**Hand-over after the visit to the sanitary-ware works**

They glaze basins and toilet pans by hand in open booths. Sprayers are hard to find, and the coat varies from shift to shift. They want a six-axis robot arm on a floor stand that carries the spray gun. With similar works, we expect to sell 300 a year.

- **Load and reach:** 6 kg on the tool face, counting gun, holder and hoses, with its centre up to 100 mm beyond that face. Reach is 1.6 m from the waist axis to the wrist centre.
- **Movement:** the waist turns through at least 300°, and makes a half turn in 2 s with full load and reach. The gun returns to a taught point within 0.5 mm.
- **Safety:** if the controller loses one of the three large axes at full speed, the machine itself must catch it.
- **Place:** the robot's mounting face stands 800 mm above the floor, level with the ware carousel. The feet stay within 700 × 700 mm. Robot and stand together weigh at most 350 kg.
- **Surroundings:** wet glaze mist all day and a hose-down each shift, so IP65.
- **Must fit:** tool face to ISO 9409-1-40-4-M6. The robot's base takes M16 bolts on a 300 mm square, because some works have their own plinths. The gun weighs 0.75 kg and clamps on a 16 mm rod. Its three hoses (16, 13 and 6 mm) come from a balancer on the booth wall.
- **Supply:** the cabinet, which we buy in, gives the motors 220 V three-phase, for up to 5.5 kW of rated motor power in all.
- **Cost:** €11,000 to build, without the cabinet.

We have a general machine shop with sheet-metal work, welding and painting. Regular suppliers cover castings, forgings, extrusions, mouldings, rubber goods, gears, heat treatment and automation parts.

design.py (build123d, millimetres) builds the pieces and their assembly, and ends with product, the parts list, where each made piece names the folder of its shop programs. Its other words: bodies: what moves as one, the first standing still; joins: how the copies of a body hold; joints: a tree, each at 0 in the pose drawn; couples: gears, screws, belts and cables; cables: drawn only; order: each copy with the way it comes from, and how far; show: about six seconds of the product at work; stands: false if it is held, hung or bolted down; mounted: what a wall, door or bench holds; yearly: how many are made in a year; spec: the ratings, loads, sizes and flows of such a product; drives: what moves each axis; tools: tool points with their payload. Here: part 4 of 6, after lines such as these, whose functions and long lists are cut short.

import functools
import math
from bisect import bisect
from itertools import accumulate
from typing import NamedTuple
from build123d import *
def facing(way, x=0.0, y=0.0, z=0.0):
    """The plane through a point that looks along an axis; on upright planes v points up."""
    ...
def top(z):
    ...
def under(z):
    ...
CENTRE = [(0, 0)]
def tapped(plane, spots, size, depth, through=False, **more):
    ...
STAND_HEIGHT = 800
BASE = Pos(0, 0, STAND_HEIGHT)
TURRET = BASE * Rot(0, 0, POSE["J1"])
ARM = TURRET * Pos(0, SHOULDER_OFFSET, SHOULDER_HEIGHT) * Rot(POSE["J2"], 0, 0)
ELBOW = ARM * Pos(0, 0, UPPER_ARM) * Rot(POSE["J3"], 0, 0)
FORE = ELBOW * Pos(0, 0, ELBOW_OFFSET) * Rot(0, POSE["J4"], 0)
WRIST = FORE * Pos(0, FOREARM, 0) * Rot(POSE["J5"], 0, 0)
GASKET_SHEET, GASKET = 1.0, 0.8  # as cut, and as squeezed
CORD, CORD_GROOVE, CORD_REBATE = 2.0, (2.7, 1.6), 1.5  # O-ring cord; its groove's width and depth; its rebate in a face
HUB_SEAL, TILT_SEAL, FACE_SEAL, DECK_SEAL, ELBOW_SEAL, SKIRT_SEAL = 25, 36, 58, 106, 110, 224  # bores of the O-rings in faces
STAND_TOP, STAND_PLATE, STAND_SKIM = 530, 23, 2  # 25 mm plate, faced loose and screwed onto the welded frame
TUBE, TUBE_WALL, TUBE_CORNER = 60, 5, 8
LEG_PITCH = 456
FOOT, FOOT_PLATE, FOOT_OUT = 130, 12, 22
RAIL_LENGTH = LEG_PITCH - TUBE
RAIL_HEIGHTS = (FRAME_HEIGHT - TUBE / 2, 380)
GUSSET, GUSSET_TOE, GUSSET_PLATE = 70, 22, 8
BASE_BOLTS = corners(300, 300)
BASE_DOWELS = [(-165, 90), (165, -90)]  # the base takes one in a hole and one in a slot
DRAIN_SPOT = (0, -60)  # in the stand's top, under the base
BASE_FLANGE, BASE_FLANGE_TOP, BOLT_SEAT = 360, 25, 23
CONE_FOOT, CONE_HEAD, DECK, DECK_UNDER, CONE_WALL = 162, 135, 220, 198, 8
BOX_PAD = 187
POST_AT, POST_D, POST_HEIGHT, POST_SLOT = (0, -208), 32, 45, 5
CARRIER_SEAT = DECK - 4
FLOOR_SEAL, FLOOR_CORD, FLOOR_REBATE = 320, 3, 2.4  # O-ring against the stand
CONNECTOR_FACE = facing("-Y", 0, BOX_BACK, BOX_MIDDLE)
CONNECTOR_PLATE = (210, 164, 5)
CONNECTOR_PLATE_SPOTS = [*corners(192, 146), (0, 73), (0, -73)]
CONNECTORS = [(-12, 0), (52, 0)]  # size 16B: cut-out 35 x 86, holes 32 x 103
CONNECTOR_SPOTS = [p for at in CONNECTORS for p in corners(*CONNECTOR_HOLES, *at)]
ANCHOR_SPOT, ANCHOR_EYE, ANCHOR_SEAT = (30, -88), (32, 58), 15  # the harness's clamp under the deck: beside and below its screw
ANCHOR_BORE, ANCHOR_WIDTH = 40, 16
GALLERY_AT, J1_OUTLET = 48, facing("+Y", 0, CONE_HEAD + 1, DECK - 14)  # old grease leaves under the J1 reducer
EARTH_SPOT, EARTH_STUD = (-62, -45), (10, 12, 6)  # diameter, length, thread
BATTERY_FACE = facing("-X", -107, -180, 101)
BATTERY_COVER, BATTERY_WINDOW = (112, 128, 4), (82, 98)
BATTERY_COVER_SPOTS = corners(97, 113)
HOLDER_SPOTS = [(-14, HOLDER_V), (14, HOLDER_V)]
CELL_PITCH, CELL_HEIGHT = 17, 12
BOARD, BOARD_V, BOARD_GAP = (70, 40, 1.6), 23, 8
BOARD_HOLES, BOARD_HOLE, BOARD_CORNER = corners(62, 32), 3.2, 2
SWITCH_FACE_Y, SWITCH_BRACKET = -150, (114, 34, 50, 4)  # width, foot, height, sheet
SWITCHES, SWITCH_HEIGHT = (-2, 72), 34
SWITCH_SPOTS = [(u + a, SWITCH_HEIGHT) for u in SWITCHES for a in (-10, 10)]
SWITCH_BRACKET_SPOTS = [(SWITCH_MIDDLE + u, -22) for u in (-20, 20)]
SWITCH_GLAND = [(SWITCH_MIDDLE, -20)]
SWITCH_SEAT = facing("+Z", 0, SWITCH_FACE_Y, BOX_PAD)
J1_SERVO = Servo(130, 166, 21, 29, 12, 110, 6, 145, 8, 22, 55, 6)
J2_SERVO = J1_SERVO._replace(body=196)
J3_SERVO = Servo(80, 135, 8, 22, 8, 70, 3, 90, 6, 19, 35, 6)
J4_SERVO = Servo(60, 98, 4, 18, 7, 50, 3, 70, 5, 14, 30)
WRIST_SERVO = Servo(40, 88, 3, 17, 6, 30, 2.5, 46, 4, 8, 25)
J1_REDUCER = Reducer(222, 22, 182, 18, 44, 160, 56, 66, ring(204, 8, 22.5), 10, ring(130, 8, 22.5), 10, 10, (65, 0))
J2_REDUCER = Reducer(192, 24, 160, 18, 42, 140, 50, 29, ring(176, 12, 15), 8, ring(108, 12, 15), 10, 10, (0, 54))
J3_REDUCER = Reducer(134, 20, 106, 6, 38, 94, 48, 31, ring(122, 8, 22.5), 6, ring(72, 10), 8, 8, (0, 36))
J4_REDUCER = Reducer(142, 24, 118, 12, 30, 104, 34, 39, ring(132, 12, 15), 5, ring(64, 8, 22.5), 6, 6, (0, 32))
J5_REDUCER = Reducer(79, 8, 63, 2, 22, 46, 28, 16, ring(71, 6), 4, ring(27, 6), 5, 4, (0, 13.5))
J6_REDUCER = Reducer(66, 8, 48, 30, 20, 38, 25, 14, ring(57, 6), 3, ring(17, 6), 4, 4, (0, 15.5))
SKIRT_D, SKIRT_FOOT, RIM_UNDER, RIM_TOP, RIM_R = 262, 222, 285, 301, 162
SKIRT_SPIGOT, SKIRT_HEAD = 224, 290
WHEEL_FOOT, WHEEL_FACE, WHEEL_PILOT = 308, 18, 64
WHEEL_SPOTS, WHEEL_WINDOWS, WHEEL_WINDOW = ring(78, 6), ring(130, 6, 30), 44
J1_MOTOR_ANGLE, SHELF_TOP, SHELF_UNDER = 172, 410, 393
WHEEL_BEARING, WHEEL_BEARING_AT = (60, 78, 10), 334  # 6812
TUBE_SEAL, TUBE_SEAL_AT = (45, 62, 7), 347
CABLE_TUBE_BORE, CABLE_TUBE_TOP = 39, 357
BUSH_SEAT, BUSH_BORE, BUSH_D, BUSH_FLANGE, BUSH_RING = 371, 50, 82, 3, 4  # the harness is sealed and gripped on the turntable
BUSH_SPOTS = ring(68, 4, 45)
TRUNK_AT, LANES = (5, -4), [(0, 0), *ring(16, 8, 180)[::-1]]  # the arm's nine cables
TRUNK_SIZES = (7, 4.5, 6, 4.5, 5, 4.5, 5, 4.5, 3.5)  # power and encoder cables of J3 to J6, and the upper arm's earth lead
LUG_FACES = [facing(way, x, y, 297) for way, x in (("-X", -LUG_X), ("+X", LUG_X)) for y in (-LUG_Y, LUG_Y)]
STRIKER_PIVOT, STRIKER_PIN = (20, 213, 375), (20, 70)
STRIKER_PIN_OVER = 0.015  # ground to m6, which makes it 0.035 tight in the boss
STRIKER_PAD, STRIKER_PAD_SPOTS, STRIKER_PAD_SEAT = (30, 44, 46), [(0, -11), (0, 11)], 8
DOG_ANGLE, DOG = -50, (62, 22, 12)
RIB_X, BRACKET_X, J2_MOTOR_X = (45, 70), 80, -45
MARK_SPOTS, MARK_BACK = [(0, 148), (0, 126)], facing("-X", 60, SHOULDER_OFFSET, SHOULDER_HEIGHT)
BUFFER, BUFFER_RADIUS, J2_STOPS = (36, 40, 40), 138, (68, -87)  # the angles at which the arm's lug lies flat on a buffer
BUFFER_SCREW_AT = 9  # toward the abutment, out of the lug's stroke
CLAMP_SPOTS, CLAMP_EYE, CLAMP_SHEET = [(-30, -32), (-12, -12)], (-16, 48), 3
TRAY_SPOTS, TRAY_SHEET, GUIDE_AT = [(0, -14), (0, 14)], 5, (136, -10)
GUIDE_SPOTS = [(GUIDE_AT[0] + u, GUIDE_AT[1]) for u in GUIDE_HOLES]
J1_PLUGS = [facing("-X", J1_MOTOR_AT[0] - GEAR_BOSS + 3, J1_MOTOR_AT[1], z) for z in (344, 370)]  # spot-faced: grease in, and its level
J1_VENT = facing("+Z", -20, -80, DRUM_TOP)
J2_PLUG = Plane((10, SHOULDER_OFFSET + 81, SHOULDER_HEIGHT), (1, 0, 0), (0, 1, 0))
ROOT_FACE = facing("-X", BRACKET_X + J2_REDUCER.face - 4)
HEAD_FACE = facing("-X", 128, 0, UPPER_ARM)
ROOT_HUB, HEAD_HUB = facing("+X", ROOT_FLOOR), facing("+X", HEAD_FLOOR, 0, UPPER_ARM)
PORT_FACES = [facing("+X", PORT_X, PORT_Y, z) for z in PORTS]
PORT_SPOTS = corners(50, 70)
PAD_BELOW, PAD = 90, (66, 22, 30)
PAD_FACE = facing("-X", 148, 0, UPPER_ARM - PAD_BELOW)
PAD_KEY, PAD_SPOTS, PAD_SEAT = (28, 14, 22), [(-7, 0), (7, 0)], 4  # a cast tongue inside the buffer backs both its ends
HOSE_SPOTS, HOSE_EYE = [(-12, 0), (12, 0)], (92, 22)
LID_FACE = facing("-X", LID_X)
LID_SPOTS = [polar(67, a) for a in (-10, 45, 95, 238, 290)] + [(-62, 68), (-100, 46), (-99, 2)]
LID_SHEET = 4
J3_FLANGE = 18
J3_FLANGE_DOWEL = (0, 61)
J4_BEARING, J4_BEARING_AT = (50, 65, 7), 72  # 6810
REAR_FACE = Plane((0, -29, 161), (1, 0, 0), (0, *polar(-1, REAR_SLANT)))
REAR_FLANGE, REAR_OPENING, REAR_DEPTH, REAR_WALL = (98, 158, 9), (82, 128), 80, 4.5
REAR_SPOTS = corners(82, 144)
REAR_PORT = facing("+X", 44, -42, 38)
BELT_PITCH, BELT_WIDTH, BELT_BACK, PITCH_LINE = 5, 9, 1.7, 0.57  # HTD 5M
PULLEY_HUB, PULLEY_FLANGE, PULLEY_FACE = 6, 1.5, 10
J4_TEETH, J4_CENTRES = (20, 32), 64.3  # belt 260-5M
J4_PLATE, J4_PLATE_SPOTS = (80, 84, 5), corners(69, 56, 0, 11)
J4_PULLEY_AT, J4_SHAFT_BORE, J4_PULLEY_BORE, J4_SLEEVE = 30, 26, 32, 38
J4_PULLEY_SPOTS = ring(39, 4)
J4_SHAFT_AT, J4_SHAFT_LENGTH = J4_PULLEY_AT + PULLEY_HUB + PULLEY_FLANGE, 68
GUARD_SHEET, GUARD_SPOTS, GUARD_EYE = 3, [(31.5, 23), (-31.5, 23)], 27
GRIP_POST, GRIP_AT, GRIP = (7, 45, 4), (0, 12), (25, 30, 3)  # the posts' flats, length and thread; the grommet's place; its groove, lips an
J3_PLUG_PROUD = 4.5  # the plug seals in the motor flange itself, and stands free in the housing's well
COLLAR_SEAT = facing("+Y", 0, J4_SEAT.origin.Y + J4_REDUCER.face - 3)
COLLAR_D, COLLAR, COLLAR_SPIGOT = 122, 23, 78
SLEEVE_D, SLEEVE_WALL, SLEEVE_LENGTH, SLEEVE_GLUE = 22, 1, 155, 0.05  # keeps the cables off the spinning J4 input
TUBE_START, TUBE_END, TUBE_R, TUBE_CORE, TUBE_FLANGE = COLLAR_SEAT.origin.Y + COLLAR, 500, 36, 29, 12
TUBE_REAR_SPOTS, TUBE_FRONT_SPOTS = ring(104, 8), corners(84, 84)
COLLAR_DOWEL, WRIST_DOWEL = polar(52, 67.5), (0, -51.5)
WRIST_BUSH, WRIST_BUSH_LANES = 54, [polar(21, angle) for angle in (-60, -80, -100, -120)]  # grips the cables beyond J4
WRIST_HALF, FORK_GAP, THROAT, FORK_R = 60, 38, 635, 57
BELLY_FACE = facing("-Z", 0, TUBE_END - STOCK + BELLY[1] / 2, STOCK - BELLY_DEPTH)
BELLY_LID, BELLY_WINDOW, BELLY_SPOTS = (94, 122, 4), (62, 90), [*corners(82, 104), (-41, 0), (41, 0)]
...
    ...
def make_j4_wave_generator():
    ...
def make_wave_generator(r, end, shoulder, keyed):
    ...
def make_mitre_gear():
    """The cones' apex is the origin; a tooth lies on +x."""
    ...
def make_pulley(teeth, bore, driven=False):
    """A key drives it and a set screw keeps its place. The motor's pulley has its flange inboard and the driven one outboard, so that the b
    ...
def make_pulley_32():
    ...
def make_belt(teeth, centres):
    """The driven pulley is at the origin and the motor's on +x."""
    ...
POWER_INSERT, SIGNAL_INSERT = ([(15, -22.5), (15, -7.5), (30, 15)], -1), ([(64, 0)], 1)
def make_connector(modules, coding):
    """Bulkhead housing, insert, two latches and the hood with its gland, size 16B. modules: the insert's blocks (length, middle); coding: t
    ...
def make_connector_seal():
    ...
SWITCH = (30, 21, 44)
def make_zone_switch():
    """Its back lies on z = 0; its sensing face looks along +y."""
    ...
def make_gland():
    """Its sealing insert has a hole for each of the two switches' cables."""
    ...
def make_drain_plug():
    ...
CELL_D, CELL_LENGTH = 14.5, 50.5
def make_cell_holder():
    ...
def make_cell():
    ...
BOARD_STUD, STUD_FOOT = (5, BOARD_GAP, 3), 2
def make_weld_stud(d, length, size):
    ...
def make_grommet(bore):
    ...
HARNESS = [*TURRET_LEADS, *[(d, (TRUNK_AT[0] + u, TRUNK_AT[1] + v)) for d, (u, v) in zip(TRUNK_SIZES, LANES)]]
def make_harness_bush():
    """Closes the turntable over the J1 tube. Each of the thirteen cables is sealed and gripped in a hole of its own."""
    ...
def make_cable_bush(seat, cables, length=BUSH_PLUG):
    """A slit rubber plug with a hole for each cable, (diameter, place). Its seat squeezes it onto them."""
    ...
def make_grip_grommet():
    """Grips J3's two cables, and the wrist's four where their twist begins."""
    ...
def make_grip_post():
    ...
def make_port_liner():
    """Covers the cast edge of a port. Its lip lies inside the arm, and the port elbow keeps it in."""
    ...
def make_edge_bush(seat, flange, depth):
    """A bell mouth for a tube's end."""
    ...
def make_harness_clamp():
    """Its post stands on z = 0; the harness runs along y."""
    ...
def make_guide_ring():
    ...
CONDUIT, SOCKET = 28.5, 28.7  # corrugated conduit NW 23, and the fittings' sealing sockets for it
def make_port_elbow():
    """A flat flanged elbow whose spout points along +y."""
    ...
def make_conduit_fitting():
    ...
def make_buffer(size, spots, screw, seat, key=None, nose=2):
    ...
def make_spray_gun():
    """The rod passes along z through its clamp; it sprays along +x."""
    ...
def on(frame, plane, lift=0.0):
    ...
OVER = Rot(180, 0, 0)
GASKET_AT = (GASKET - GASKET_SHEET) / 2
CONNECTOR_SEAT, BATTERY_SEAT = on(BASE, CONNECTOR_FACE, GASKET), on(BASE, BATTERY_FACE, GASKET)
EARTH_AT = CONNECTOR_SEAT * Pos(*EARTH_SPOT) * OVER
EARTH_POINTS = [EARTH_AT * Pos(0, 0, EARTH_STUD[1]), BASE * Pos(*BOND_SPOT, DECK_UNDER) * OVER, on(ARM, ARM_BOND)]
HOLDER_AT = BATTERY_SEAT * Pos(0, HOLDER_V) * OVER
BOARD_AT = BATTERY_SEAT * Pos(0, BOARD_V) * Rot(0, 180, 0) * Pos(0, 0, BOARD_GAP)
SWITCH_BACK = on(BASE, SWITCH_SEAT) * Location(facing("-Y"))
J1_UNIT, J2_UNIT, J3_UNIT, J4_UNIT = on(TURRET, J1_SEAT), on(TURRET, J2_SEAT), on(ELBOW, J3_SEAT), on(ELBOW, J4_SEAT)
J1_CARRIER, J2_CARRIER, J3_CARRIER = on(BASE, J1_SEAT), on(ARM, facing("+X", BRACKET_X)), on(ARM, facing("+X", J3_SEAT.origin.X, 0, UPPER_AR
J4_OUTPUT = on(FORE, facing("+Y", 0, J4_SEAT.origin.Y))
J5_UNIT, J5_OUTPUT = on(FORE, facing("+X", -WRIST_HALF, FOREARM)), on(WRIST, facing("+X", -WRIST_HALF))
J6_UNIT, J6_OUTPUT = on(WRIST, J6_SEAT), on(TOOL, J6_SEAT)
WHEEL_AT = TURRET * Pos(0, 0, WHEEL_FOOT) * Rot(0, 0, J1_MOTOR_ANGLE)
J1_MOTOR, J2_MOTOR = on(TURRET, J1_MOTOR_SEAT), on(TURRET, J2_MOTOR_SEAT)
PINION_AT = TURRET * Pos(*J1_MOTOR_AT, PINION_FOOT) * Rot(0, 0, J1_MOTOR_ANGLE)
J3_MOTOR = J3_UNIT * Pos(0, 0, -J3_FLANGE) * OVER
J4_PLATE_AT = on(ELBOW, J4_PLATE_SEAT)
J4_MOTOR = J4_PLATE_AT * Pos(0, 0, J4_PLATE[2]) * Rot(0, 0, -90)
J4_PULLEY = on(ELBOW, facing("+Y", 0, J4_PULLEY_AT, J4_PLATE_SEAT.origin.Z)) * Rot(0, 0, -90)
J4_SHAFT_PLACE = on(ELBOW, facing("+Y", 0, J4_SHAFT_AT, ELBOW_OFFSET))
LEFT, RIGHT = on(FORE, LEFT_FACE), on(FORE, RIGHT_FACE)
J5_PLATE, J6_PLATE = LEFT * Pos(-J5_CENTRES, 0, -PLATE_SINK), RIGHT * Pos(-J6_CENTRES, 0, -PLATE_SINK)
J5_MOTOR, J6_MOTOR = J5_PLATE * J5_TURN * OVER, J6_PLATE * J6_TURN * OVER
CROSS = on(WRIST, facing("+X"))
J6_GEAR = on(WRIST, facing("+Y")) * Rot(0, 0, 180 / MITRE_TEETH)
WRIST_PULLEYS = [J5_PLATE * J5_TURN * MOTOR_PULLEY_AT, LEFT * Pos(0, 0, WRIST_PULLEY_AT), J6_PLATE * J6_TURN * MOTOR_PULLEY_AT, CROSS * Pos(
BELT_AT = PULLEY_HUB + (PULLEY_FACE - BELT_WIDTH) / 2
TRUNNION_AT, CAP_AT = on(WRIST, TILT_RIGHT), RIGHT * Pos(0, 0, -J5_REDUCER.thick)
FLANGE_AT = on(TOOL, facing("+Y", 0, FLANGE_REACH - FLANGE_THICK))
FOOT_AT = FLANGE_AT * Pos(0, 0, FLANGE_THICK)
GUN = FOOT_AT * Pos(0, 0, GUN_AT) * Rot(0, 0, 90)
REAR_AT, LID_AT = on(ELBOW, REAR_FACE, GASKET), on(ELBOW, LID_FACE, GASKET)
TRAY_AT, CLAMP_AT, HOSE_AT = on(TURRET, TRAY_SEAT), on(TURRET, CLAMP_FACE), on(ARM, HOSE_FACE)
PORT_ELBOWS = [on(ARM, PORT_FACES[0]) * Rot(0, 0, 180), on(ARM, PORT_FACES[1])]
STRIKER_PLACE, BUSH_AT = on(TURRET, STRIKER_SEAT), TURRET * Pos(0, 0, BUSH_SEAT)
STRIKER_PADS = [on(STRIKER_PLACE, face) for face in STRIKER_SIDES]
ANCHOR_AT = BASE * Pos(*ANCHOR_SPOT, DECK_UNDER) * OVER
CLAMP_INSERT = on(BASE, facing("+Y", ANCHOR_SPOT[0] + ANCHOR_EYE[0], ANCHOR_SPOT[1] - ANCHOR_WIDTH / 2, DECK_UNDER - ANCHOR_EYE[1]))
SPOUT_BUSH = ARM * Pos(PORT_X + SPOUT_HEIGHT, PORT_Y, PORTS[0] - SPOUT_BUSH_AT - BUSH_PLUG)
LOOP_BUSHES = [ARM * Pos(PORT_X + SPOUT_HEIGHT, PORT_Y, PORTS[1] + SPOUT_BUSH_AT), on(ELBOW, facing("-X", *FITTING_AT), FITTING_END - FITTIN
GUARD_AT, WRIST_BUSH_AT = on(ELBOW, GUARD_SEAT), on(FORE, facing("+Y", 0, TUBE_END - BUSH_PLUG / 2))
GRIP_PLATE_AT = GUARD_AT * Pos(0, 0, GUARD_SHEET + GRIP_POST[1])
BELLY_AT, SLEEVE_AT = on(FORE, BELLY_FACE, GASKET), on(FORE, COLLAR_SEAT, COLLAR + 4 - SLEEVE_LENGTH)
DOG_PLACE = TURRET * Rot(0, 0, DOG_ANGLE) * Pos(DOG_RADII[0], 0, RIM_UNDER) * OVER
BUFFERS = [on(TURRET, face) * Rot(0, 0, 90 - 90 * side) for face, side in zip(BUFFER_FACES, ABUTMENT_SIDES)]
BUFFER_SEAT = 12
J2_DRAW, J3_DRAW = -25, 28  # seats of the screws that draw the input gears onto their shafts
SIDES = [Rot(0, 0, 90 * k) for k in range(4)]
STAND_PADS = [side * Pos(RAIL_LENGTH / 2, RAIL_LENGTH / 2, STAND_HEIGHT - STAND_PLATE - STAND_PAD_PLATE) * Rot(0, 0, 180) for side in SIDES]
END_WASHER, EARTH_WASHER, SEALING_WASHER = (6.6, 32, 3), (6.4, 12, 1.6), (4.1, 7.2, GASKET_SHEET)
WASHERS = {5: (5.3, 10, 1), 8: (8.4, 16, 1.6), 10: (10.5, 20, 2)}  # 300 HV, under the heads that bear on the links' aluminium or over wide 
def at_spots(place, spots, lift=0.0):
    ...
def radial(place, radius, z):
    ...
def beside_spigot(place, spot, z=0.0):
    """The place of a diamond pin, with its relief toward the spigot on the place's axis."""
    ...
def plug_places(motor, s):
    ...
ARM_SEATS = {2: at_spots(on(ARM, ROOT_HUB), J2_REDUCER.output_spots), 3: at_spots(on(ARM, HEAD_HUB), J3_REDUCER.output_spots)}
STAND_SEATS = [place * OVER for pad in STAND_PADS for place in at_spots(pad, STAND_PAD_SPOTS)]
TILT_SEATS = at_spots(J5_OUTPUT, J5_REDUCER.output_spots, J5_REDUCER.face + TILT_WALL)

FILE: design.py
DOWELS = {  # diamond pins that clock a link on its spigot; name: diameter, length, the place of its middle, the piece that it is pressed into
    **{f"{joint} dowel": (r.pin, 2 * r.pin, beside_spigot(place, r.pin_spot, r.face), f"{joint} reducer {part}") for joint, r, place, part in (
        ("J1", J1_REDUCER, J1_CARRIER, "carrier"), ("J2", J2_REDUCER, J2_CARRIER, "carrier"), ("J3", J3_REDUCER, J3_CARRIER, "carrier"),
        ("J4", J4_REDUCER, J4_OUTPUT, "output"), ("J5", J5_REDUCER, J5_OUTPUT, "output"), ("J6", J6_REDUCER, J6_OUTPUT, "output"))},
    "J3 flange dowel": (5, 12, beside_spigot(J3_UNIT, J3_FLANGE_DOWEL, -J3_FLANGE) * OVER, "J3 motor flange"),
    "Collar dowel": (6, 12, beside_spigot(on(FORE, COLLAR_SEAT), COLLAR_DOWEL, COLLAR), "Forearm collar"),
    "Wrist dowel": (5, 12, beside_spigot(on(FORE, WRIST_REAR), WRIST_DOWEL), "Wrist housing"),
}

CAP, BUTTON, GRUB, HEX = "ISO4762", "ISO7380", "ISO4026", "ISO4017"
SCREWS = {  # name: standard, size, length, the places of the heads
    "Stand screw": (CAP, 10, 25, [place * Pos(0, 0, WASHERS[10][2]) for place in STAND_SEATS]),
    "Base bolt": (HEX, 16, 45, at_spots(BASE, BASE_BOLTS, BOLT_SEAT + 3)),
    "Connector plate screw": (CAP, 6, 16, at_spots(CONNECTOR_SEAT, CONNECTOR_PLATE_SPOTS, CONNECTOR_PLATE[2])),
    "Connector screw": (CAP, 4, 10, at_spots(CONNECTOR_SEAT, CONNECTOR_SPOTS, CONNECTOR_PLATE[2] + GASKET + 4)),
    "Earth screw": (CAP, 6, 10, [place * Pos(0, 0, EARTH_WASHER[2]) for place in EARTH_POINTS]),
    "Battery cover screw": (BUTTON, 5, 12, at_spots(BATTERY_SEAT, BATTERY_COVER_SPOTS, BATTERY_COVER[2])),
    "Holder screw": (CAP, 4, 10, at_spots(BATTERY_SEAT, HOLDER_SPOTS, BATTERY_COVER[2] + GASKET)),
    "Board screw": (BUTTON, 3, 6, at_spots(BOARD_AT, BOARD_HOLES, BOARD[2])),
    "Post screw": (CAP, 14, 70, at_spots(BASE, [POST_AT], BOX_PAD + POST_HEIGHT)),
    "Switch bracket screw": (CAP, 6, 12, at_spots(on(BASE, SWITCH_SEAT), SWITCH_BRACKET_SPOTS, SWITCH_BRACKET[3])),
    "Switch screw": (CAP, 4, 25, at_spots(SWITCH_BACK, SWITCH_SPOTS, SWITCH[1])),
    "J1 carrier screw": (CAP, 10, 35, at_spots(on(BASE, under(DECK_UNDER)), J1_REDUCER.output_spots)),
    "J1 case screw": (CAP, 10, 35, at_spots(TURRET, J1_REDUCER.case_spots, SKIRT_HEAD)),
    "Centre gear screw": (CAP, 5, 20, at_spots(WHEEL_AT, WHEEL_SPOTS, WHEEL_FACE - 6)),
    "Skirt screw": (CAP, 8, 70, at_spots(on(TURRET, under(SKIRT_FOOT + 9)), SKIRT_BOLTS)),
    "Striker pad screw": (CAP, 5, 16, [p for place in STRIKER_PADS for p in at_spots(place, STRIKER_PAD_SPOTS, STRIKER_PAD_SEAT)]),
    "Bush screw": (BUTTON, 5, 16, at_spots(BUSH_AT, BUSH_SPOTS, BUSH_FLANGE + BUSH_RING)),
    "Harness clamp screw": (CAP, 6, 22, [ANCHOR_AT * Pos(0, 0, ANCHOR_SEAT)]),
    "Lug screw": (CAP, 10, 16, [on(TURRET, face) for face in LUG_FACES]),  # keep the transport brackets' threads clean
    "Mark screw": (CAP, 8, 16, at_spots(on(TURRET, MARK_BACK), MARK_SPOTS)),
    "J1 outlet plug": (GRUB, 10, 10, [on(BASE, J1_OUTLET)]),
    "Dog screw": (CAP, 6, 16, at_spots(DOG_PLACE, DOG_BLANK.holes[0].spots, DOG[2] - 6)),
    "Pinion screw": (CAP, 6, 65, [PINION_AT * OVER * Pos(0, 0, END_WASHER[2])]),
    "J1 motor screw": (CAP, 8, 25, at_spots(J1_MOTOR, J1_SERVO.spots, J1_SERVO.flange)),
    "J2 motor screw": (CAP, 8, 25, at_spots(J2_MOTOR, J2_SERVO.spots, J2_SERVO.flange)),
    "J2 case screw": (CAP, 8, 40, at_spots(J2_UNIT, J2_REDUCER.case_spots, J2_REDUCER.thick)),
    "J2 draw screw": (CAP, 6, 60, [J2_UNIT * Pos(0, 0, J2_DRAW)]),
    "J2 arm screw": (CAP, 10, 45, [place * Pos(0, 0, WASHERS[10][2]) for place in ARM_SEATS[2]]),
    "Buffer screw": (CAP, 8, 25, [place * Pos(0, BUFFER_SCREW_AT, BUFFER_SEAT) for place in BUFFERS]),
    "Tray screw": (CAP, 6, 12, at_spots(TRAY_AT, TRAY_SPOTS, TRAY_SHEET)),
    "Guide screw": (CAP, 6, 20, at_spots(TRAY_AT * OVER, [(u, -v) for u, v in GUIDE_SPOTS])),
    "Clamp plate screw": (CAP, 6, 12, at_spots(CLAMP_AT, CLAMP_SPOTS, CLAMP_SHEET)),
    "Grease plug": (GRUB, 8, 10, [*[on(TURRET, face, 2) for face in J1_PLUGS], on(TURRET, J1_VENT), on(TURRET, J2_PLUG)]),
    "J3 grease plug": (GRUB, 6, 12, [on(J3_UNIT * Pos(0, 0, -J3_FLANGE), J3_GREASE, J3_PLUG_PROUD)]),
    "Hub plug": (GRUB, 12, 12, [on(ARM, ROOT_HUB), on(ARM, HEAD_HUB)]),
    "Port screw": (BUTTON, 5, 12, [p for place in PORT_ELBOWS for p in at_spots(place, PORT_SPOTS, 4)]),
    "Hose plate screw": (CAP, 6, 12, at_spots(HOSE_AT, HOSE_SPOTS, CLAMP_SHEET)),
    "Pad screw": (CAP, 5, 12, at_spots(on(ARM, PAD_FACE), PAD_SPOTS, PAD_KEY[2] + PAD_SEAT)),
    "J3 motor screw": (CAP, 6, 16, at_spots(J3_MOTOR, J3_SERVO.spots, J3_SERVO.flange)),
    "J3 draw screw": (CAP, 6, 25, [J3_UNIT * Pos(0, 0, J3_DRAW)]),
    "J3 case screw": (CAP, 6, 50, at_spots(J3_UNIT, J3_REDUCER.case_spots, J3_REDUCER.thick)),
    "J3 arm screw": (CAP, 8, 40, [place * Pos(0, 0, WASHERS[8][2]) for place in ARM_SEATS[3]]),
    "Lid screw": (BUTTON, 4, 12, at_spots(LID_AT, LID_SPOTS, LID_SHEET)),
    "J4 case screw": (CAP, 5, 35, at_spots(J4_UNIT, J4_REDUCER.case_spots, J4_REDUCER.thick)),
    "J4 shaft set screw": (GRUB, 5, 8, [radial(J4_SHAFT_PLACE, J4_SLEEVE / 2 - SHAFT_FLAT + 8, J4_SET_AT)]),
    "J4 pulley screw": (CAP, 3, 20, at_spots(J4_SHAFT_PLACE * OVER, J4_PULLEY_SPOTS)),
    "J4 motor screw": (CAP, 5, 12, at_spots(J4_MOTOR, J4_SERVO.spots, J4_SERVO.flange)),
    "J4 plate screw": (CAP, 4, 12, at_spots(J4_PLATE_AT, J4_PLATE_SPOTS, J4_PLATE[2])),
    "Grip screw": (CAP, 4, 10, at_spots(GRIP_PLATE_AT, GUARD_SPOTS, GUARD_SHEET)),
    "Rear cover screw": (CAP, 4, 16, at_spots(REAR_AT, REAR_SPOTS, REAR_FLANGE[2] - 2)),
    "Collar screw": (CAP, 6, 25, at_spots(on(FORE, COLLAR_SEAT), J4_REDUCER.output_spots, COLLAR - 4)),
    "Tube screw": (CAP, 6, 25, at_spots(on(FORE, facing("+Y", 0, TUBE_START)), TUBE_REAR_SPOTS, TUBE_FLANGE)),
    "Wrist screw": (CAP, 6, 22, at_spots(on(FORE, WRIST_REAR), TUBE_FRONT_SPOTS, TUBE_FLANGE)),
    "Wrist motor screw": (CAP, 4, 10, [p for motor in (J5_MOTOR, J6_MOTOR) for p in at_spots(motor, WRIST_SERVO.spots, WRIST_SERVO.flange)]),
    "Wrist plate screw": (CAP, 4, 10, [p for plate in (J5_PLATE, J6_PLATE) for p in at_spots(plate, WRIST_PLATE_SPOTS, WRIST_PLATE[2])]),
    "Pulley set screw": (GRUB, 3, 5, [radial(J4_PULLEY, J4_SERVO.shaft / 2 - SHAFT_FLAT + 5, PULLEY_HUB / 2),
                                      *[radial(place, SHAFT_D / 2 - SHAFT_FLAT + 5, PULLEY_HUB / 2) for place in WRIST_PULLEYS]]),
    "J5 case screw": (CAP, 4, 16, at_spots(LEFT, J5_REDUCER.case_spots)),
    "J5 output screw": (CAP, 5, 18, [place * Pos(0, 0, WASHERS[5][2]) for place in TILT_SEATS]),
    "Wrist grease plug": (GRUB, 6, 8, [on(WRIST, face) for face in TILT_PLUGS]),
    "Belly screw": (BUTTON, 4, 12, at_spots(BELLY_AT, BELLY_SPOTS, BELLY_LID[2])),
    "Trunnion screw": (CAP, 4, 16, at_spots(TRUNNION_AT, TRUNNION_SPOTS, TRUNNION_FLANGE)),
    "Bearing cap screw": (CAP, 4, 16, at_spots(RIGHT, J5_REDUCER.case_spots)),
    "Mitre set screw": (GRUB, 3, 5, [radial(place, SHAFT_D / 2 - SHAFT_FLAT + 5, MITRE_SET) for place in (CROSS, J6_GEAR)]),
    "J6 case screw": (CAP, 3, 14, at_spots(J6_UNIT, J6_REDUCER.case_spots, J6_REDUCER.thick)),
    "Flange screw": (CAP, 4, 12, at_spots(FLANGE_AT, J6_REDUCER.output_spots, FLANGE_FLOOR)),
    "Wrist cover screw": (CAP, 4, 25, [p for side in (LEFT, RIGHT) for p in at_spots(side, COVER_SPOTS, GASKET + COVER_DEPTH - COVER_SINK)]),
    "Gun foot screw": (CAP, 6, 16, at_spots(FOOT_AT, FLANGE_SPOTS, HOLDER_PLATE)),
    "Gun set screw": (GRUB, 8, 12, [GUN * Location(facing("-X", -ROD_D / 2 - 12))]),
}


def screws(name):
    *kind, places = SCREWS[name]
    return [place * make_screw(*kind) for place in places]


def dowel(name):
    d, length, place, _ = DOWELS[name]
    return place * make_diamond_pin(d, length)


def each(places, piece):
    return [place * piece for place in places]


if __name__ == "__main__":
    wrist_case, wrist_rotor, wrist_brake, wrist_encoder = (make(WRIST_SERVO) for make in (make_servo_case, make_servo_rotor, make_servo_brake, make_servo_encoder))
    power_plug, encoder_plug = make_angled_plug(*POWER_PLUG), make_angled_plug(*ENCODER_PLUG)
    assembly = Compound(children=[
        Pos(0, 0, STAND_HEIGHT - STAND_PLATE) * make_stand_top(),  # Stand top-1
        *each([side * Pos(LEG_PITCH / 2, LEG_PITCH / 2, FOOT_PLATE) for side in SIDES], make_stand_leg()),  # Stand leg
        *each([side * Pos(LEG_PITCH / 2 + FOOT_OUT, LEG_PITCH / 2 + FOOT_OUT) for side in SIDES], make_stand_foot()),  # Stand foot
        *each([side * Location(facing("+X", -RAIL_LENGTH / 2, LEG_PITCH / 2, z)) for z in RAIL_HEIGHTS for side in SIDES], make_stand_rail()),  # Stand rail
        *each([side * Location(Plane((way * RAIL_LENGTH / 2, LEG_PITCH / 2 + 14 - way * GUSSET_PLATE / 2, RAIL_HEIGHTS[0] - TUBE / 2), (0, 0, -1), (0, way, 0)))
               for side in SIDES for way in (-1, 1)], make_stand_gusset()),  # Stand gusset
        *each(STAND_PADS, make_stand_pad()),  # Stand pad
        *each(STAND_SEATS, make_washer(*WASHERS[10])),  # Stand washer
        *each(at_spots(BASE, BASE_DOWELS, -12), make_dowel(10, 24)),  # Base dowel
        BASE * Pos(*DRAIN_SPOT, -STAND_PLATE) * OVER * make_drain_plug(),  # Drain plug-1
        *each(at_spots(BASE, BASE_BOLTS, BOLT_SEAT), make_washer(17, 30, 3)),  # Base washer

        BASE * make_base(),  # Base-1
        BASE * Pos(0, 0, FLOOR_REBATE / 2) * make_base_o_ring(),  # Base O-ring-1
        on(BASE, CONNECTOR_FACE, GASKET_AT) * make_connector_gasket(),  # Connector gasket-1
        CONNECTOR_SEAT * make_connector_plate(),  # Connector plate-1
        *each(at_spots(CONNECTOR_SEAT, CONNECTORS, CONNECTOR_PLATE[2] + GASKET_AT), make_connector_seal()),  # Connector seal
        CONNECTOR_SEAT * Pos(*CONNECTORS[0], CONNECTOR_PLATE[2] + GASKET) * make_connector(*POWER_INSERT),  # Power connector-1
        CONNECTOR_SEAT * Pos(*CONNECTORS[1], CONNECTOR_PLATE[2] + GASKET) * make_connector(*SIGNAL_INSERT),  # Signal connector-1
        EARTH_AT * make_weld_stud(*EARTH_STUD),  # Earth stud-1
        *each(EARTH_POINTS, make_washer(*EARTH_WASHER)),  # Earth washer
        on(BASE, BATTERY_FACE, GASKET_AT) * make_battery_gasket(),  # Battery gasket-1
        BATTERY_SEAT * make_battery_cover(),  # Battery cover-1
        HOLDER_AT * make_cell_holder(),  # Cell holder-1
        *each(at_spots(BATTERY_SEAT, HOLDER_SPOTS, BATTERY_COVER[2] + GASKET_AT), make_washer(*SEALING_WASHER)),  # Sealing washer
        *each([HOLDER_AT * Location(facing("+X", -CELL_LENGTH / 2, v, CELL_HEIGHT)) for v in (-CELL_PITCH / 2, CELL_PITCH / 2)], make_cell()),  # Encoder cell
        *each(at_spots(BOARD_AT, BOARD_HOLES, -BOARD_GAP), make_weld_stud(*BOARD_STUD)),  # Board spacer
        BOARD_AT * make_battery_board(),  # Battery board-1
        BASE * Pos(*POST_AT, BOX_PAD) * Rot(0, 0, 90) * make_stop_post(),  # Stop post-1
        on(BASE, SWITCH_SEAT) * make_switch_bracket(),  # Switch bracket-1
        *each(at_spots(SWITCH_BACK, [(u, SWITCH_HEIGHT) for u in SWITCHES]), make_zone_switch()),  # Zone switch
        *each(at_spots(on(BASE, SWITCH_SEAT), SWITCH_GLAND), make_gland()),  # Switch gland
        BASE * Pos(0, 0, CARRIER_SEAT) * make_cable_tube(),  # Cable tube-1
        BASE * Pos(0, 0, DECK_UNDER) * make_edge_bush(CABLE_TUBE_BORE, 45, 6),  # J1 edge bush-1
        ANCHOR_AT * make_harness_clamp(),  # Harness clamp-1
        CLAMP_INSERT * make_cable_bush(ANCHOR_BORE, HARNESS, ANCHOR_WIDTH),  # Clamp insert-1
        BASE * Pos(0, 0, CARRIER_SEAT - CORD_REBATE / 2) * make_face_o_ring(DECK_SEAL),  # Deck O-ring-1

        J1_CARRIER * make_reducer_output(J1_REDUCER, 50),  # J1 reducer carrier-1
        J1_UNIT * make_reducer_case(J1_REDUCER),  # J1 reducer case-1
        J1_UNIT * Rot(0, 0, -J1_MOTOR_ANGLE) * make_j1_input(),  # J1 reducer input-1
        J1_UNIT * Pos(0, 0, -O_RING_AT) * make_o_ring(J1_REDUCER.pilot),  # J1 reducer O-ring-1
        TURRET * Pos(0, 0, SKIRT_FOOT) * make_skirt_ring(),  # Skirt ring-1
        TURRET * Pos(0, 0, RIM_UNDER + CORD_REBATE / 2) * make_face_o_ring(SKIRT_SEAL),  # Skirt O-ring-1
        WHEEL_AT * make_centre_gear(),  # Centre gear-1
        TURRET * Pos(0, 0, WHEEL_BEARING_AT) * make_inner_ring(WHEEL_BEARING),  # Centre bearing inner ring-1
        TURRET * Pos(0, 0, WHEEL_BEARING_AT) * make_outer_ring(WHEEL_BEARING),  # Centre bearing outer ring-1
        TURRET * make_turntable(),  # Turntable-1
        TURRET * Pos(0, 0, TUBE_SEAL_AT) * make_lip_seal(*TUBE_SEAL),  # Lip seal-1
        BUSH_AT * make_harness_bush(),  # Harness bush-1
        BUSH_AT * Pos(0, 0, BUSH_FLANGE) * make_bush_ring(),  # Bush ring-1
        STRIKER_PLACE * make_striker(),  # Striker-1
        STRIKER_PLACE * make_dowel(STRIKER_PIN[0] + STRIKER_PIN_OVER, STRIKER_PIN[1]),  # Striker pin-1
        *each(STRIKER_PADS, make_buffer(STRIKER_PAD, STRIKER_PAD_SPOTS, 5, STRIKER_PAD_SEAT, nose=4)),  # J1 buffer
        DOG_PLACE * make_switch_dog(),  # Switch dog-1
        J1_MOTOR * make_servo_case(J1_SERVO),  # J1 motor-1
        J1_MOTOR * Rot(0, 0, J1_MOTOR_ANGLE - 180) * make_servo_rotor(J1_SERVO),  # J1 rotor-1
        J1_MOTOR * make_servo_brake(J1_SERVO),  # J1 brake-1
        J1_MOTOR * make_servo_encoder(J1_SERVO),  # J1 encoder-1
        plug_places(J1_MOTOR, J1_SERVO)[0] * power_plug,  # J1 power plug-1
        plug_places(J1_MOTOR, J1_SERVO)[1] * encoder_plug,  # J1 encoder plug-1
        PINION_AT * make_j1_pinion(),  # J1 pinion-1
        PINION_AT * OVER * make_washer(*END_WASHER),  # Pinion washer-1
        *each([motor * Pos(0, 0, -O_RING_AT) for motor in (J1_MOTOR, J2_MOTOR)], make_o_ring(J1_SERVO.spigot)),  # Motor O-ring
        TRAY_AT * make_cable_tray(),  # Cable tray-1
        TRAY_AT * Pos(*GUIDE_AT, TRAY_SHEET) * make_guide_ring(),  # Guide ring-1
        CLAMP_AT * make_clamp_plate(),  # Clamp plate-1
        CLAMP_AT * Pos(*CLAMP_EYE) * make_grommet(CONDUIT - 0.5),  # Clamp grommet-1
        HOSE_AT * Pos(*HOSE_EYE) * make_grommet(GROMMET[0]),  # Grommet-1

        J2_MOTOR * make_servo_case(J2_SERVO),  # J2 motor-1
        J2_MOTOR * make_servo_rotor(J2_SERVO),  # J2 rotor-1
        J2_MOTOR * make_servo_brake(J2_SERVO),  # J2 brake-1
        J2_MOTOR * make_servo_encoder(J2_SERVO),  # J2 encoder-1
        plug_places(J2_MOTOR, J2_SERVO)[0] * power_plug,  # J2 power plug-1
        plug_places(J2_MOTOR, J2_SERVO)[1] * encoder_plug,  # J2 encoder plug-1
        J2_UNIT * make_reducer_case(J2_REDUCER),  # J2 reducer case-1
        J2_CARRIER * make_reducer_output(J2_REDUCER, 16),  # J2 reducer carrier-1
        J2_UNIT * Rot(0, 0, -90) * make_input_gear(J2_REDUCER, J2_SERVO, J2_MOTOR_X - BRACKET_X, J2_DRAW),  # J2 reducer input-1
        J2_UNIT * Pos(0, 0, -O_RING_AT) * make_o_ring(J2_REDUCER.pilot),  # J2 reducer O-ring-1
        *each(BUFFERS, make_buffer(BUFFER, [(0, BUFFER_SCREW_AT)], 8, BUFFER_SEAT)),  # J2 buffer
        ARM * make_upper_arm(),  # Upper arm-1
        *each([on(ARM, face, -4 - CORD_REBATE / 2) for face in (ROOT_FACE, HEAD_FACE)], make_face_o_ring(HUB_SEAL)),  # Hub O-ring
        *each(PORT_ELBOWS, make_port_elbow()),  # Port elbow
        *each([on(ARM, face) for face in PORT_FACES], make_port_liner()),  # Port liner
        SPOUT_BUSH * make_cable_bush(SOCKET, zip(TRUNK_SIZES, LANES)),  # Spout bush-1
        *each(LOOP_BUSHES, make_cable_bush(SOCKET, zip(TRUNK_SIZES[:-1], LANES))),  # Loop bush
        *each(ARM_SEATS[2], make_washer(*WASHERS[10])),  # J2 arm washer
        *each(ARM_SEATS[3], make_washer(*WASHERS[8])),  # J3 arm washer
        HOSE_AT * make_hose_plate(),  # Hose plate-1
        on(ARM, PAD_FACE) * make_buffer(PAD, PAD_SPOTS, 5, PAD_KEY[2] + PAD_SEAT, PAD_KEY),  # J3 buffer-1

        J3_CARRIER * make_reducer_output(J3_REDUCER, 16),  # J3 reducer carrier-1
        J3_UNIT * make_reducer_case(J3_REDUCER),  # J3 reducer case-1
        J3_UNIT * make_input_gear(J3_REDUCER, J3_SERVO, -J3_FLANGE, J3_DRAW),  # J3 reducer input-1
        J3_UNIT * Pos(0, 0, -O_RING_AT) * make_o_ring(J3_REDUCER.pilot),  # J3 reducer O-ring-1

        J3_UNIT * Pos(0, 0, -J3_FLANGE) * make_j3_motor_flange(),  # J3 motor flange-1
        J3_UNIT * Pos(0, 0, -J3_FLANGE - CORD_REBATE / 2) * make_face_o_ring(ELBOW_SEAL),  # Elbow O-ring-1
        J3_MOTOR * Pos(0, 0, -J3_SERVO.pilot - CORD_REBATE / 2) * make_face_o_ring(FACE_SEAL),  # Face O-ring-1
        J3_MOTOR * make_servo_case(J3_SERVO),  # J3 motor-1
        J3_MOTOR * make_servo_rotor(J3_SERVO),  # J3 rotor-1
        J3_MOTOR * make_servo_brake(J3_SERVO),  # J3 brake-1
        J3_MOTOR * make_servo_encoder(J3_SERVO),  # J3 encoder-1
        ELBOW * make_elbow_housing(),  # Elbow housing-1
        on(ELBOW, LID_FACE, GASKET_AT) * make_lid_gasket(),  # Lid gasket-1
        LID_AT * make_elbow_lid(),  # Elbow lid-1
        on(ELBOW, REAR_FACE, GASKET_AT) * make_rear_gasket(),  # Rear gasket-1
        REAR_AT * make_rear_cover(),  # Rear cover-1
        on(REAR_AT, REAR_PORT) * make_conduit_fitting(),  # Conduit fitting-1

        J4_PLATE_AT * make_j4_motor_plate(),  # J4 motor plate-1
        GUARD_AT * make_pulley_guard(),  # Pulley guard-1
        *each(at_spots(GUARD_AT, GUARD_SPOTS, GUARD_SHEET), make_grip_post()),  # Grip post
        GRIP_PLATE_AT * make_grip_plate(),  # Grip plate-1
        GRIP_PLATE_AT * Pos(*GRIP_AT) * make_grip_grommet(),  # Grip grommet-1
        J4_MOTOR * make_servo_case(J4_SERVO),  # J4 motor-1
        J4_MOTOR * make_servo_rotor(J4_SERVO),  # J4 rotor-1
        J4_MOTOR * make_servo_brake(J4_SERVO),  # J4 brake-1
        J4_MOTOR * make_servo_encoder(J4_SERVO),  # J4 encoder-1
        J4_PULLEY * make_pulley(J4_TEETH[0], J4_SERVO.shaft),  # Pulley 20-1
        J4_SHAFT_PLACE * make_pulley_32(),  # Pulley 32-1
        J4_SHAFT_PLACE * Rot(0, 0, 90) * Pos(0, 0, (PULLEY_FACE - BELT_WIDTH) / 2) * make_belt(J4_TEETH, J4_CENTRES),  # J4 belt-1
        J4_SHAFT_PLACE * make_j4_input_shaft(),  # J4 input shaft-1
        J4_SHAFT_PLACE * Pos(0, 0, J4_BEARING_AT - J4_SHAFT_AT) * make_inner_ring(J4_BEARING),  # J4 bearing inner ring-1
        J4_SHAFT_PLACE * Pos(0, 0, J4_BEARING_AT - J4_SHAFT_AT) * make_outer_ring(J4_BEARING),  # J4 bearing outer ring-1
        J4_UNIT * make_reducer_case(J4_REDUCER),  # J4 reducer case-1
        J4_UNIT * make_j4_wave_generator(),  # J4 wave generator-1
        J4_OUTPUT * make_reducer_output(J4_REDUCER, J4_SHAFT_BORE),  # J4 reducer output-1
        J4_UNIT * Pos(0, 0, -O_RING_AT) * make_o_ring(J4_REDUCER.pilot),  # J4 reducer O-ring-1
        on(FORE, COLLAR_SEAT) * make_forearm_collar(),  # Forearm collar-1
        SLEEVE_AT * make_cable_sleeve(),  # Cable sleeve-1
        *each([SLEEVE_AT, SLEEVE_AT * Pos(0, 0, SLEEVE_LENGTH) * OVER], make_edge_bush(SLEEVE_D - 2 * SLEEVE_WALL, 24, 4)),  # J4 edge bush
        FORE * make_forearm_tube(),  # Forearm tube-1
        on(FORE, facing("+Y", 0, TUBE_END)) * make_centring_ring(),  # Centring ring-1
        WRIST_BUSH_AT * make_cable_bush(WRIST_BUSH, zip(TRUNK_SIZES[4:], WRIST_BUSH_LANES)),  # Wrist bush-1

        FORE * make_wrist_housing(),  # Wrist housing-1
        on(FORE, BELLY_FACE, GASKET_AT) * make_belly_gasket(),  # Belly gasket-1
        BELLY_AT * make_belly_lid(),  # Belly lid-1
        *each([J5_PLATE, J6_PLATE], make_wrist_motor_plate()),  # Wrist motor plate
        *each([J5_MOTOR, J6_MOTOR], wrist_case),  # Wrist motor
        *each([J5_MOTOR, J6_MOTOR], wrist_rotor),  # Wrist rotor
        *each([J5_MOTOR, J6_MOTOR], wrist_brake),  # Wrist brake
        *each([J5_MOTOR, J6_MOTOR], wrist_encoder),  # Wrist encoder
        WRIST_PULLEYS[0] * make_pulley(J5_TEETH[0], SHAFT_D),  # Pulley 15-1
        WRIST_PULLEYS[2] * make_pulley(J6_TEETH[0], SHAFT_D),  # Pulley 24-1
        *each(WRIST_PULLEYS[1::2], make_pulley(J5_TEETH[1], SHAFT_D, True)),  # Driven pulley
        LEFT * Rot(0, 0, 180) * Pos(0, 0, WRIST_PULLEY_AT + BELT_AT) * make_belt(J5_TEETH, J5_CENTRES),  # J5 belt-1
        RIGHT * Rot(0, 0, 180) * Pos(0, 0, WRIST_PULLEY_AT + BELT_AT) * make_belt(J6_TEETH, J6_CENTRES),  # J6 belt-1
        *each([side * Pos(0, 0, GASKET_AT) for side in (LEFT, RIGHT)], make_wrist_gasket()),  # Wrist gasket
        *each([side * Pos(0, 0, GASKET) for side in (LEFT, RIGHT)], make_wrist_cover()),  # Wrist cover
        J5_UNIT * make_reducer_case(J5_REDUCER),  # J5 reducer case-1
        J5_UNIT * make_wave_generator(J5_REDUCER, WRIST_HALF - SHAFT_END, -WRIST_PULLEY_AT, True),  # J5 wave generator-1
        J5_OUTPUT * make_reducer_output(J5_REDUCER, 0),  # J5 reducer output-1
        J5_UNIT * Pos(0, 0, J5_O_RING_AT) * make_o_ring(J5_REDUCER.pilot),  # J5 reducer O-ring-1
        J5_OUTPUT * Pos(0, 0, J5_REDUCER.face - CORD_REBATE / 2) * make_face_o_ring(TILT_SEAL),  # Tilt O-ring-1
        *each(TILT_SEATS, make_washer(*WASHERS[5])),  # J5 output washer
        WRIST * make_tilt_body(),  # Tilt body-1
        TRUNNION_AT * make_trunnion(),  # Trunnion-1
        TRUNNION_AT * Pos(0, 0, -O_RING_AT) * make_o_ring(TRUNNION_SPIGOT),  # Trunnion O-ring-1
        RIGHT * Pos(0, 0, FORK_SEAL_AT - WRIST_HALF) * make_lip_seal(*FORK_SEAL),  # Fork seal-1
        TRUNNION_AT * Pos(0, 0, TRUNNION_BEARING_AT) * make_inner_ring(TRUNNION_BEARING),  # Trunnion bearing inner ring-1
        TRUNNION_AT * Pos(0, 0, TRUNNION_BEARING_AT) * make_outer_ring(TRUNNION_BEARING),  # Trunnion bearing outer ring-1
        CAP_AT * make_bearing_cap(),  # Bearing cap-1
        CROSS * make_cross_shaft(),  # Cross shaft-1
        *each([TRUNNION_AT * Pos(0, 0, z) for z in SHAFT_BEARINGS_AT], make_inner_ring(SHAFT_BEARING)),  # Shaft bearing inner ring
        *each([TRUNNION_AT * Pos(0, 0, z) for z in SHAFT_BEARINGS_AT], make_outer_ring(SHAFT_BEARING)),  # Shaft bearing outer ring
        *each([CROSS, J6_GEAR], make_mitre_gear()),  # Mitre gear
        *each([place * Pos(0, 0, MITRE_BACK) for place in (CROSS, J6_GEAR)], make_washer(*MITRE_SHIM)),  # Mitre shim
        *each([*[CROSS * Pos(0, 0, z) for z in KEYS_AT], J6_GEAR * Pos(0, 0, KEYS_AT[0])], make_shaft_key()),  # Shaft key
        J6_UNIT * Pos(0, 0, -O_RING_AT) * make_o_ring(J6_REDUCER.pilot),  # J6 reducer O-ring-1
        J6_UNIT * make_reducer_case(J6_REDUCER),  # J6 reducer case-1
        J6_GEAR * Pos(0, 0, TILT_NOSE) * make_wave_generator(J6_REDUCER, MITRE_FRONT - TILT_NOSE, MITRE_BACK + MITRE_SHIM[2] - TILT_NOSE, False),  # J6 wave generator-1
        J6_OUTPUT * make_reducer_output(J6_REDUCER, 0),  # J6 reducer output-1
        FLANGE_AT * make_tool_flange(),  # Tool flange-1
        *each(at_spots(FOOT_AT, FLANGE_DOWEL, -7), make_dowel(6, 14)),  # Flange dowel
        FOOT_AT * make_gun_foot(),  # Gun foot-1
        FOOT_AT * make_gun_rod(),  # Gun rod-1
        GUN * make_spray_gun(),  # Spray gun-1

        dowel("J1 dowel"),  # J1 dowel-1
        dowel("J2 dowel"),  # J2 dowel-1
        dowel("J3 dowel"),  # J3 dowel-1
        dowel("J4 dowel"),  # J4 dowel-1
        dowel("J5 dowel"),  # J5 dowel-1
        dowel("J6 dowel"),  # J6 dowel-1
        dowel("J3 flange dowel"),  # J3 flange dowel-1
        dowel("Collar dowel"),  # Collar dowel-1
        dowel("Wrist dowel"),  # Wrist dowel-1

        *screws("Stand screw"),  # Stand screw
        *screws("Base bolt"),  # Base bolt
        *screws("Connector plate screw"),  # Connector plate screw
        *screws("Connector screw"),  # Connector screw
        *screws("Earth screw"),  # Earth screw
        *screws("Battery cover screw"),  # Battery cover screw
        *screws("Holder screw"),  # Holder screw
        *screws("Board screw"),  # Board screw
        *screws("Post screw"),  # Post screw
        *screws("Switch bracket screw"),  # Switch bracket screw
        *screws("Switch screw"),  # Switch screw
        *screws("J1 carrier screw"),  # J1 carrier screw
        *screws("J1 case screw"),  # J1 case screw
        *screws("Centre gear screw"),  # Centre gear screw
        *screws("Skirt screw"),  # Skirt screw
        *screws("Striker pad screw"),  # Striker pad screw
        *screws("Bush screw"),  # Bush screw
        *screws("Harness clamp screw"),  # Harness clamp screw
        *screws("Lug screw"),  # Lug screw
        *screws("Mark screw"),  # Mark screw
        *screws("J1 outlet plug"),  # J1 outlet plug
        *screws("Dog screw"),  # Dog screw
        *screws("Pinion screw"),  # Pinion screw
        *screws("J1 motor screw"),  # J1 motor screw
        *screws("J2 motor screw"),  # J2 motor screw
        *screws("J2 case screw"),  # J2 case screw
        *screws("J2 draw screw"),  # J2 draw screw
        *screws("J2 arm screw"),  # J2 arm screw
        *screws("Buffer screw"),  # Buffer screw
        *screws("Tray screw"),  # Tray screw
        *screws("Guide screw"),  # Guide screw
        *screws("Clamp plate screw"),  # Clamp plate screw
        *screws("Grease plug"),  # Grease plug
        *screws("J3 grease plug"),  # J3 grease plug
        *screws("Hub plug"),  # Hub plug
        *screws("Port screw"),  # Port screw
        *screws("Hose plate screw"),  # Hose plate screw
        *screws("Pad screw"),  # Pad screw
        *screws("J3 motor screw"),  # J3 motor screw
        *screws("J3 draw screw"),  # J3 draw screw
        *screws("J3 case screw"),  # J3 case screw
        *screws("J3 arm screw"),  # J3 arm screw
        *screws("Lid screw"),  # Lid screw
        *screws("J4 case screw"),  # J4 case screw
        *screws("J4 shaft set screw"),  # J4 shaft set screw
        *screws("J4 pulley screw"),  # J4 pulley screw
        *screws("J4 motor screw"),  # J4 motor screw
        *screws("J4 plate screw"),  # J4 plate screw
        *screws("Grip screw"),  # Grip screw
        *screws("Rear cover screw"),  # Rear cover screw
        *screws("Collar screw"),  # Collar screw
        *screws("Tube screw"),  # Tube screw
        *screws("Wrist screw"),  # Wrist screw
        *screws("Wrist motor screw"),  # Wrist motor screw
        *screws("Wrist plate screw"),  # Wrist plate screw
        *screws("Pulley set screw"),  # Pulley set screw
        *screws("J5 case screw"),  # J5 case screw
        *screws("J5 output screw"),  # J5 output screw
        *screws("Wrist grease plug"),  # Wrist grease plug
        *screws("Belly screw"),  # Belly screw
        *screws("Trunnion screw"),  # Trunnion screw
        *screws("Bearing cap screw"),  # Bearing cap screw
        *screws("Mitre set screw"),  # Mitre set screw
        *screws("J6 case screw"),  # J6 case screw
        *screws("Flange screw"),  # Flange screw
        *screws("Wrist cover screw"),  # Wrist cover screw
        *screws("Gun foot screw"),  # Gun foot screw
        *screws("Gun set screw"),  # Gun set screw
    ])


# ================================================================ the product

YELLOW, BLACK, RUBBER, STEEL, ZINC, ALLOY = "#dfa022 paint", "#1c1c20 paint", "black rubber", "steel", "zinc steel", "aluminium"
IRON, CAST_ALLOY, MILD, BAR_ALLOY, STAINLESS, GEAR_STEEL = "ductile iron", "aluminium A356", "mild steel S235", "aluminium 6061-T6", "stainless steel 304", "case-hardening steel 16MnCr5"


def point(place, x=0.0, y=0.0, z=0.0):
    return [round(v, 3) for v in (place * Pos(x, y, z)).position]


def way(place, x=0.0, y=0.0, z=1.0):
    return [round(v, 6) for v in ((place * Pos(x, y, z)).position - place.position).normalized()]


def copies(name, count=None):
    return [f"{name}-{k + 1}" for k in range(count or len(SCREWS[name][3]))]


def ones(*names):
    return [f"{name}-1" for name in names]


def all_of(*names):
    return [copy for name in names for copy in copies(name)]


def made(name, material, finish, cuts=()):
    piece = {"folder": name.lower().replace(" ", "_"), "material": material, "finish": finish}
    return {name: piece | ({"threads": threads_of(cuts)} if threads_of(cuts) else {})}


def bought(name, what, finish=None, material=None, grams=None, threads=None):
    return {name: {k: v for k, v in {"bought": what, "finish": finish, "material": material, "grams": grams, "threads": threads}.items() if v}}


def servo(name, s, rating, grams):
    what = f"AC servo motor {rating}, 3000 rpm, {s.frame} frame, with 24 V brake and 17-bit absolute encoder"
    what += ", IP65, with shaft oil seal" if s.key else ""  # the keyed shafts of J1 to J3 stand in their reducers' grease
    parts = bought(f"{name} motor", what, BLACK, "steel", 0.62 * grams) | bought(f"{name} rotor", what, STEEL, "steel", 0.22 * grams, threads_of(rotor_cuts(s)))
    parts |= bought(f"{name} brake", what, "blackened steel", "steel", 0.12 * grams) | bought(f"{name} encoder", what, "green plastic", "PC", 0.02 * grams)
    if s.frame > 100:
        parts |= bought(f"{name} power plug", what, "#4d5147 paint", ALLOY, 160) | bought(f"{name} encoder plug", what, BLACK, ALLOY, 30)
    return parts


def reducer(joint, r, what, output, source, grams, source_threads=None, finish="blackened steel"):
    return (bought(f"{joint} reducer case", what, finish, "steel", 0.36 * grams, threads_of(case_cuts(r)))
            | bought(f"{joint} reducer {output}", what, STEEL, "steel", 0.59 * grams, threads_of(output_cuts(r)))
            | bought(f"{joint} {source}", what, STEEL, "steel", 0.05 * grams, source_threads))


def bearing(name, what, grams=None):
    return bought(f"{name} inner ring", what, STEEL, grams=grams and 0.4 * grams) | bought(f"{name} outer ring", what, STEEL, grams=grams and 0.6 * grams)


def o_ring(name, seat):
    return bought(name, f"ORING {seat - 2 * CORD_GROOVE[1]:g}x{CORD:g}", RUBBER, "rubber NBR")


def weld_stud(name, d, length, size):
    return bought(name, f"weld stud ISO 13918 IT {d} x {length}, tapped M{size}", "copper", MILD, None, threads_of([tapped(top(length), CENTRE, size, length - STUD_FOOT)]))


def male(d, length, pitch=None):
    return [thread(Plane.XY, (0, 0), d, 0, -length, True, pitch)]


# Heads that are painted over with their links, and bright ones; the others are blackened.
SCREW_FINISH = {**{f"{name} screw": YELLOW for name in ("Post", "Connector plate", "Battery cover", "Holder", "J2 case", "J4 case", "Lid", "Rear cover", "Tube", "Wrist", "Belly")},
                **dict.fromkeys(("Grease plug", "J3 grease plug", "Mark screw", "Lug screw", "J1 motor screw", "J2 motor screw"), STEEL)}
PIECES = {}
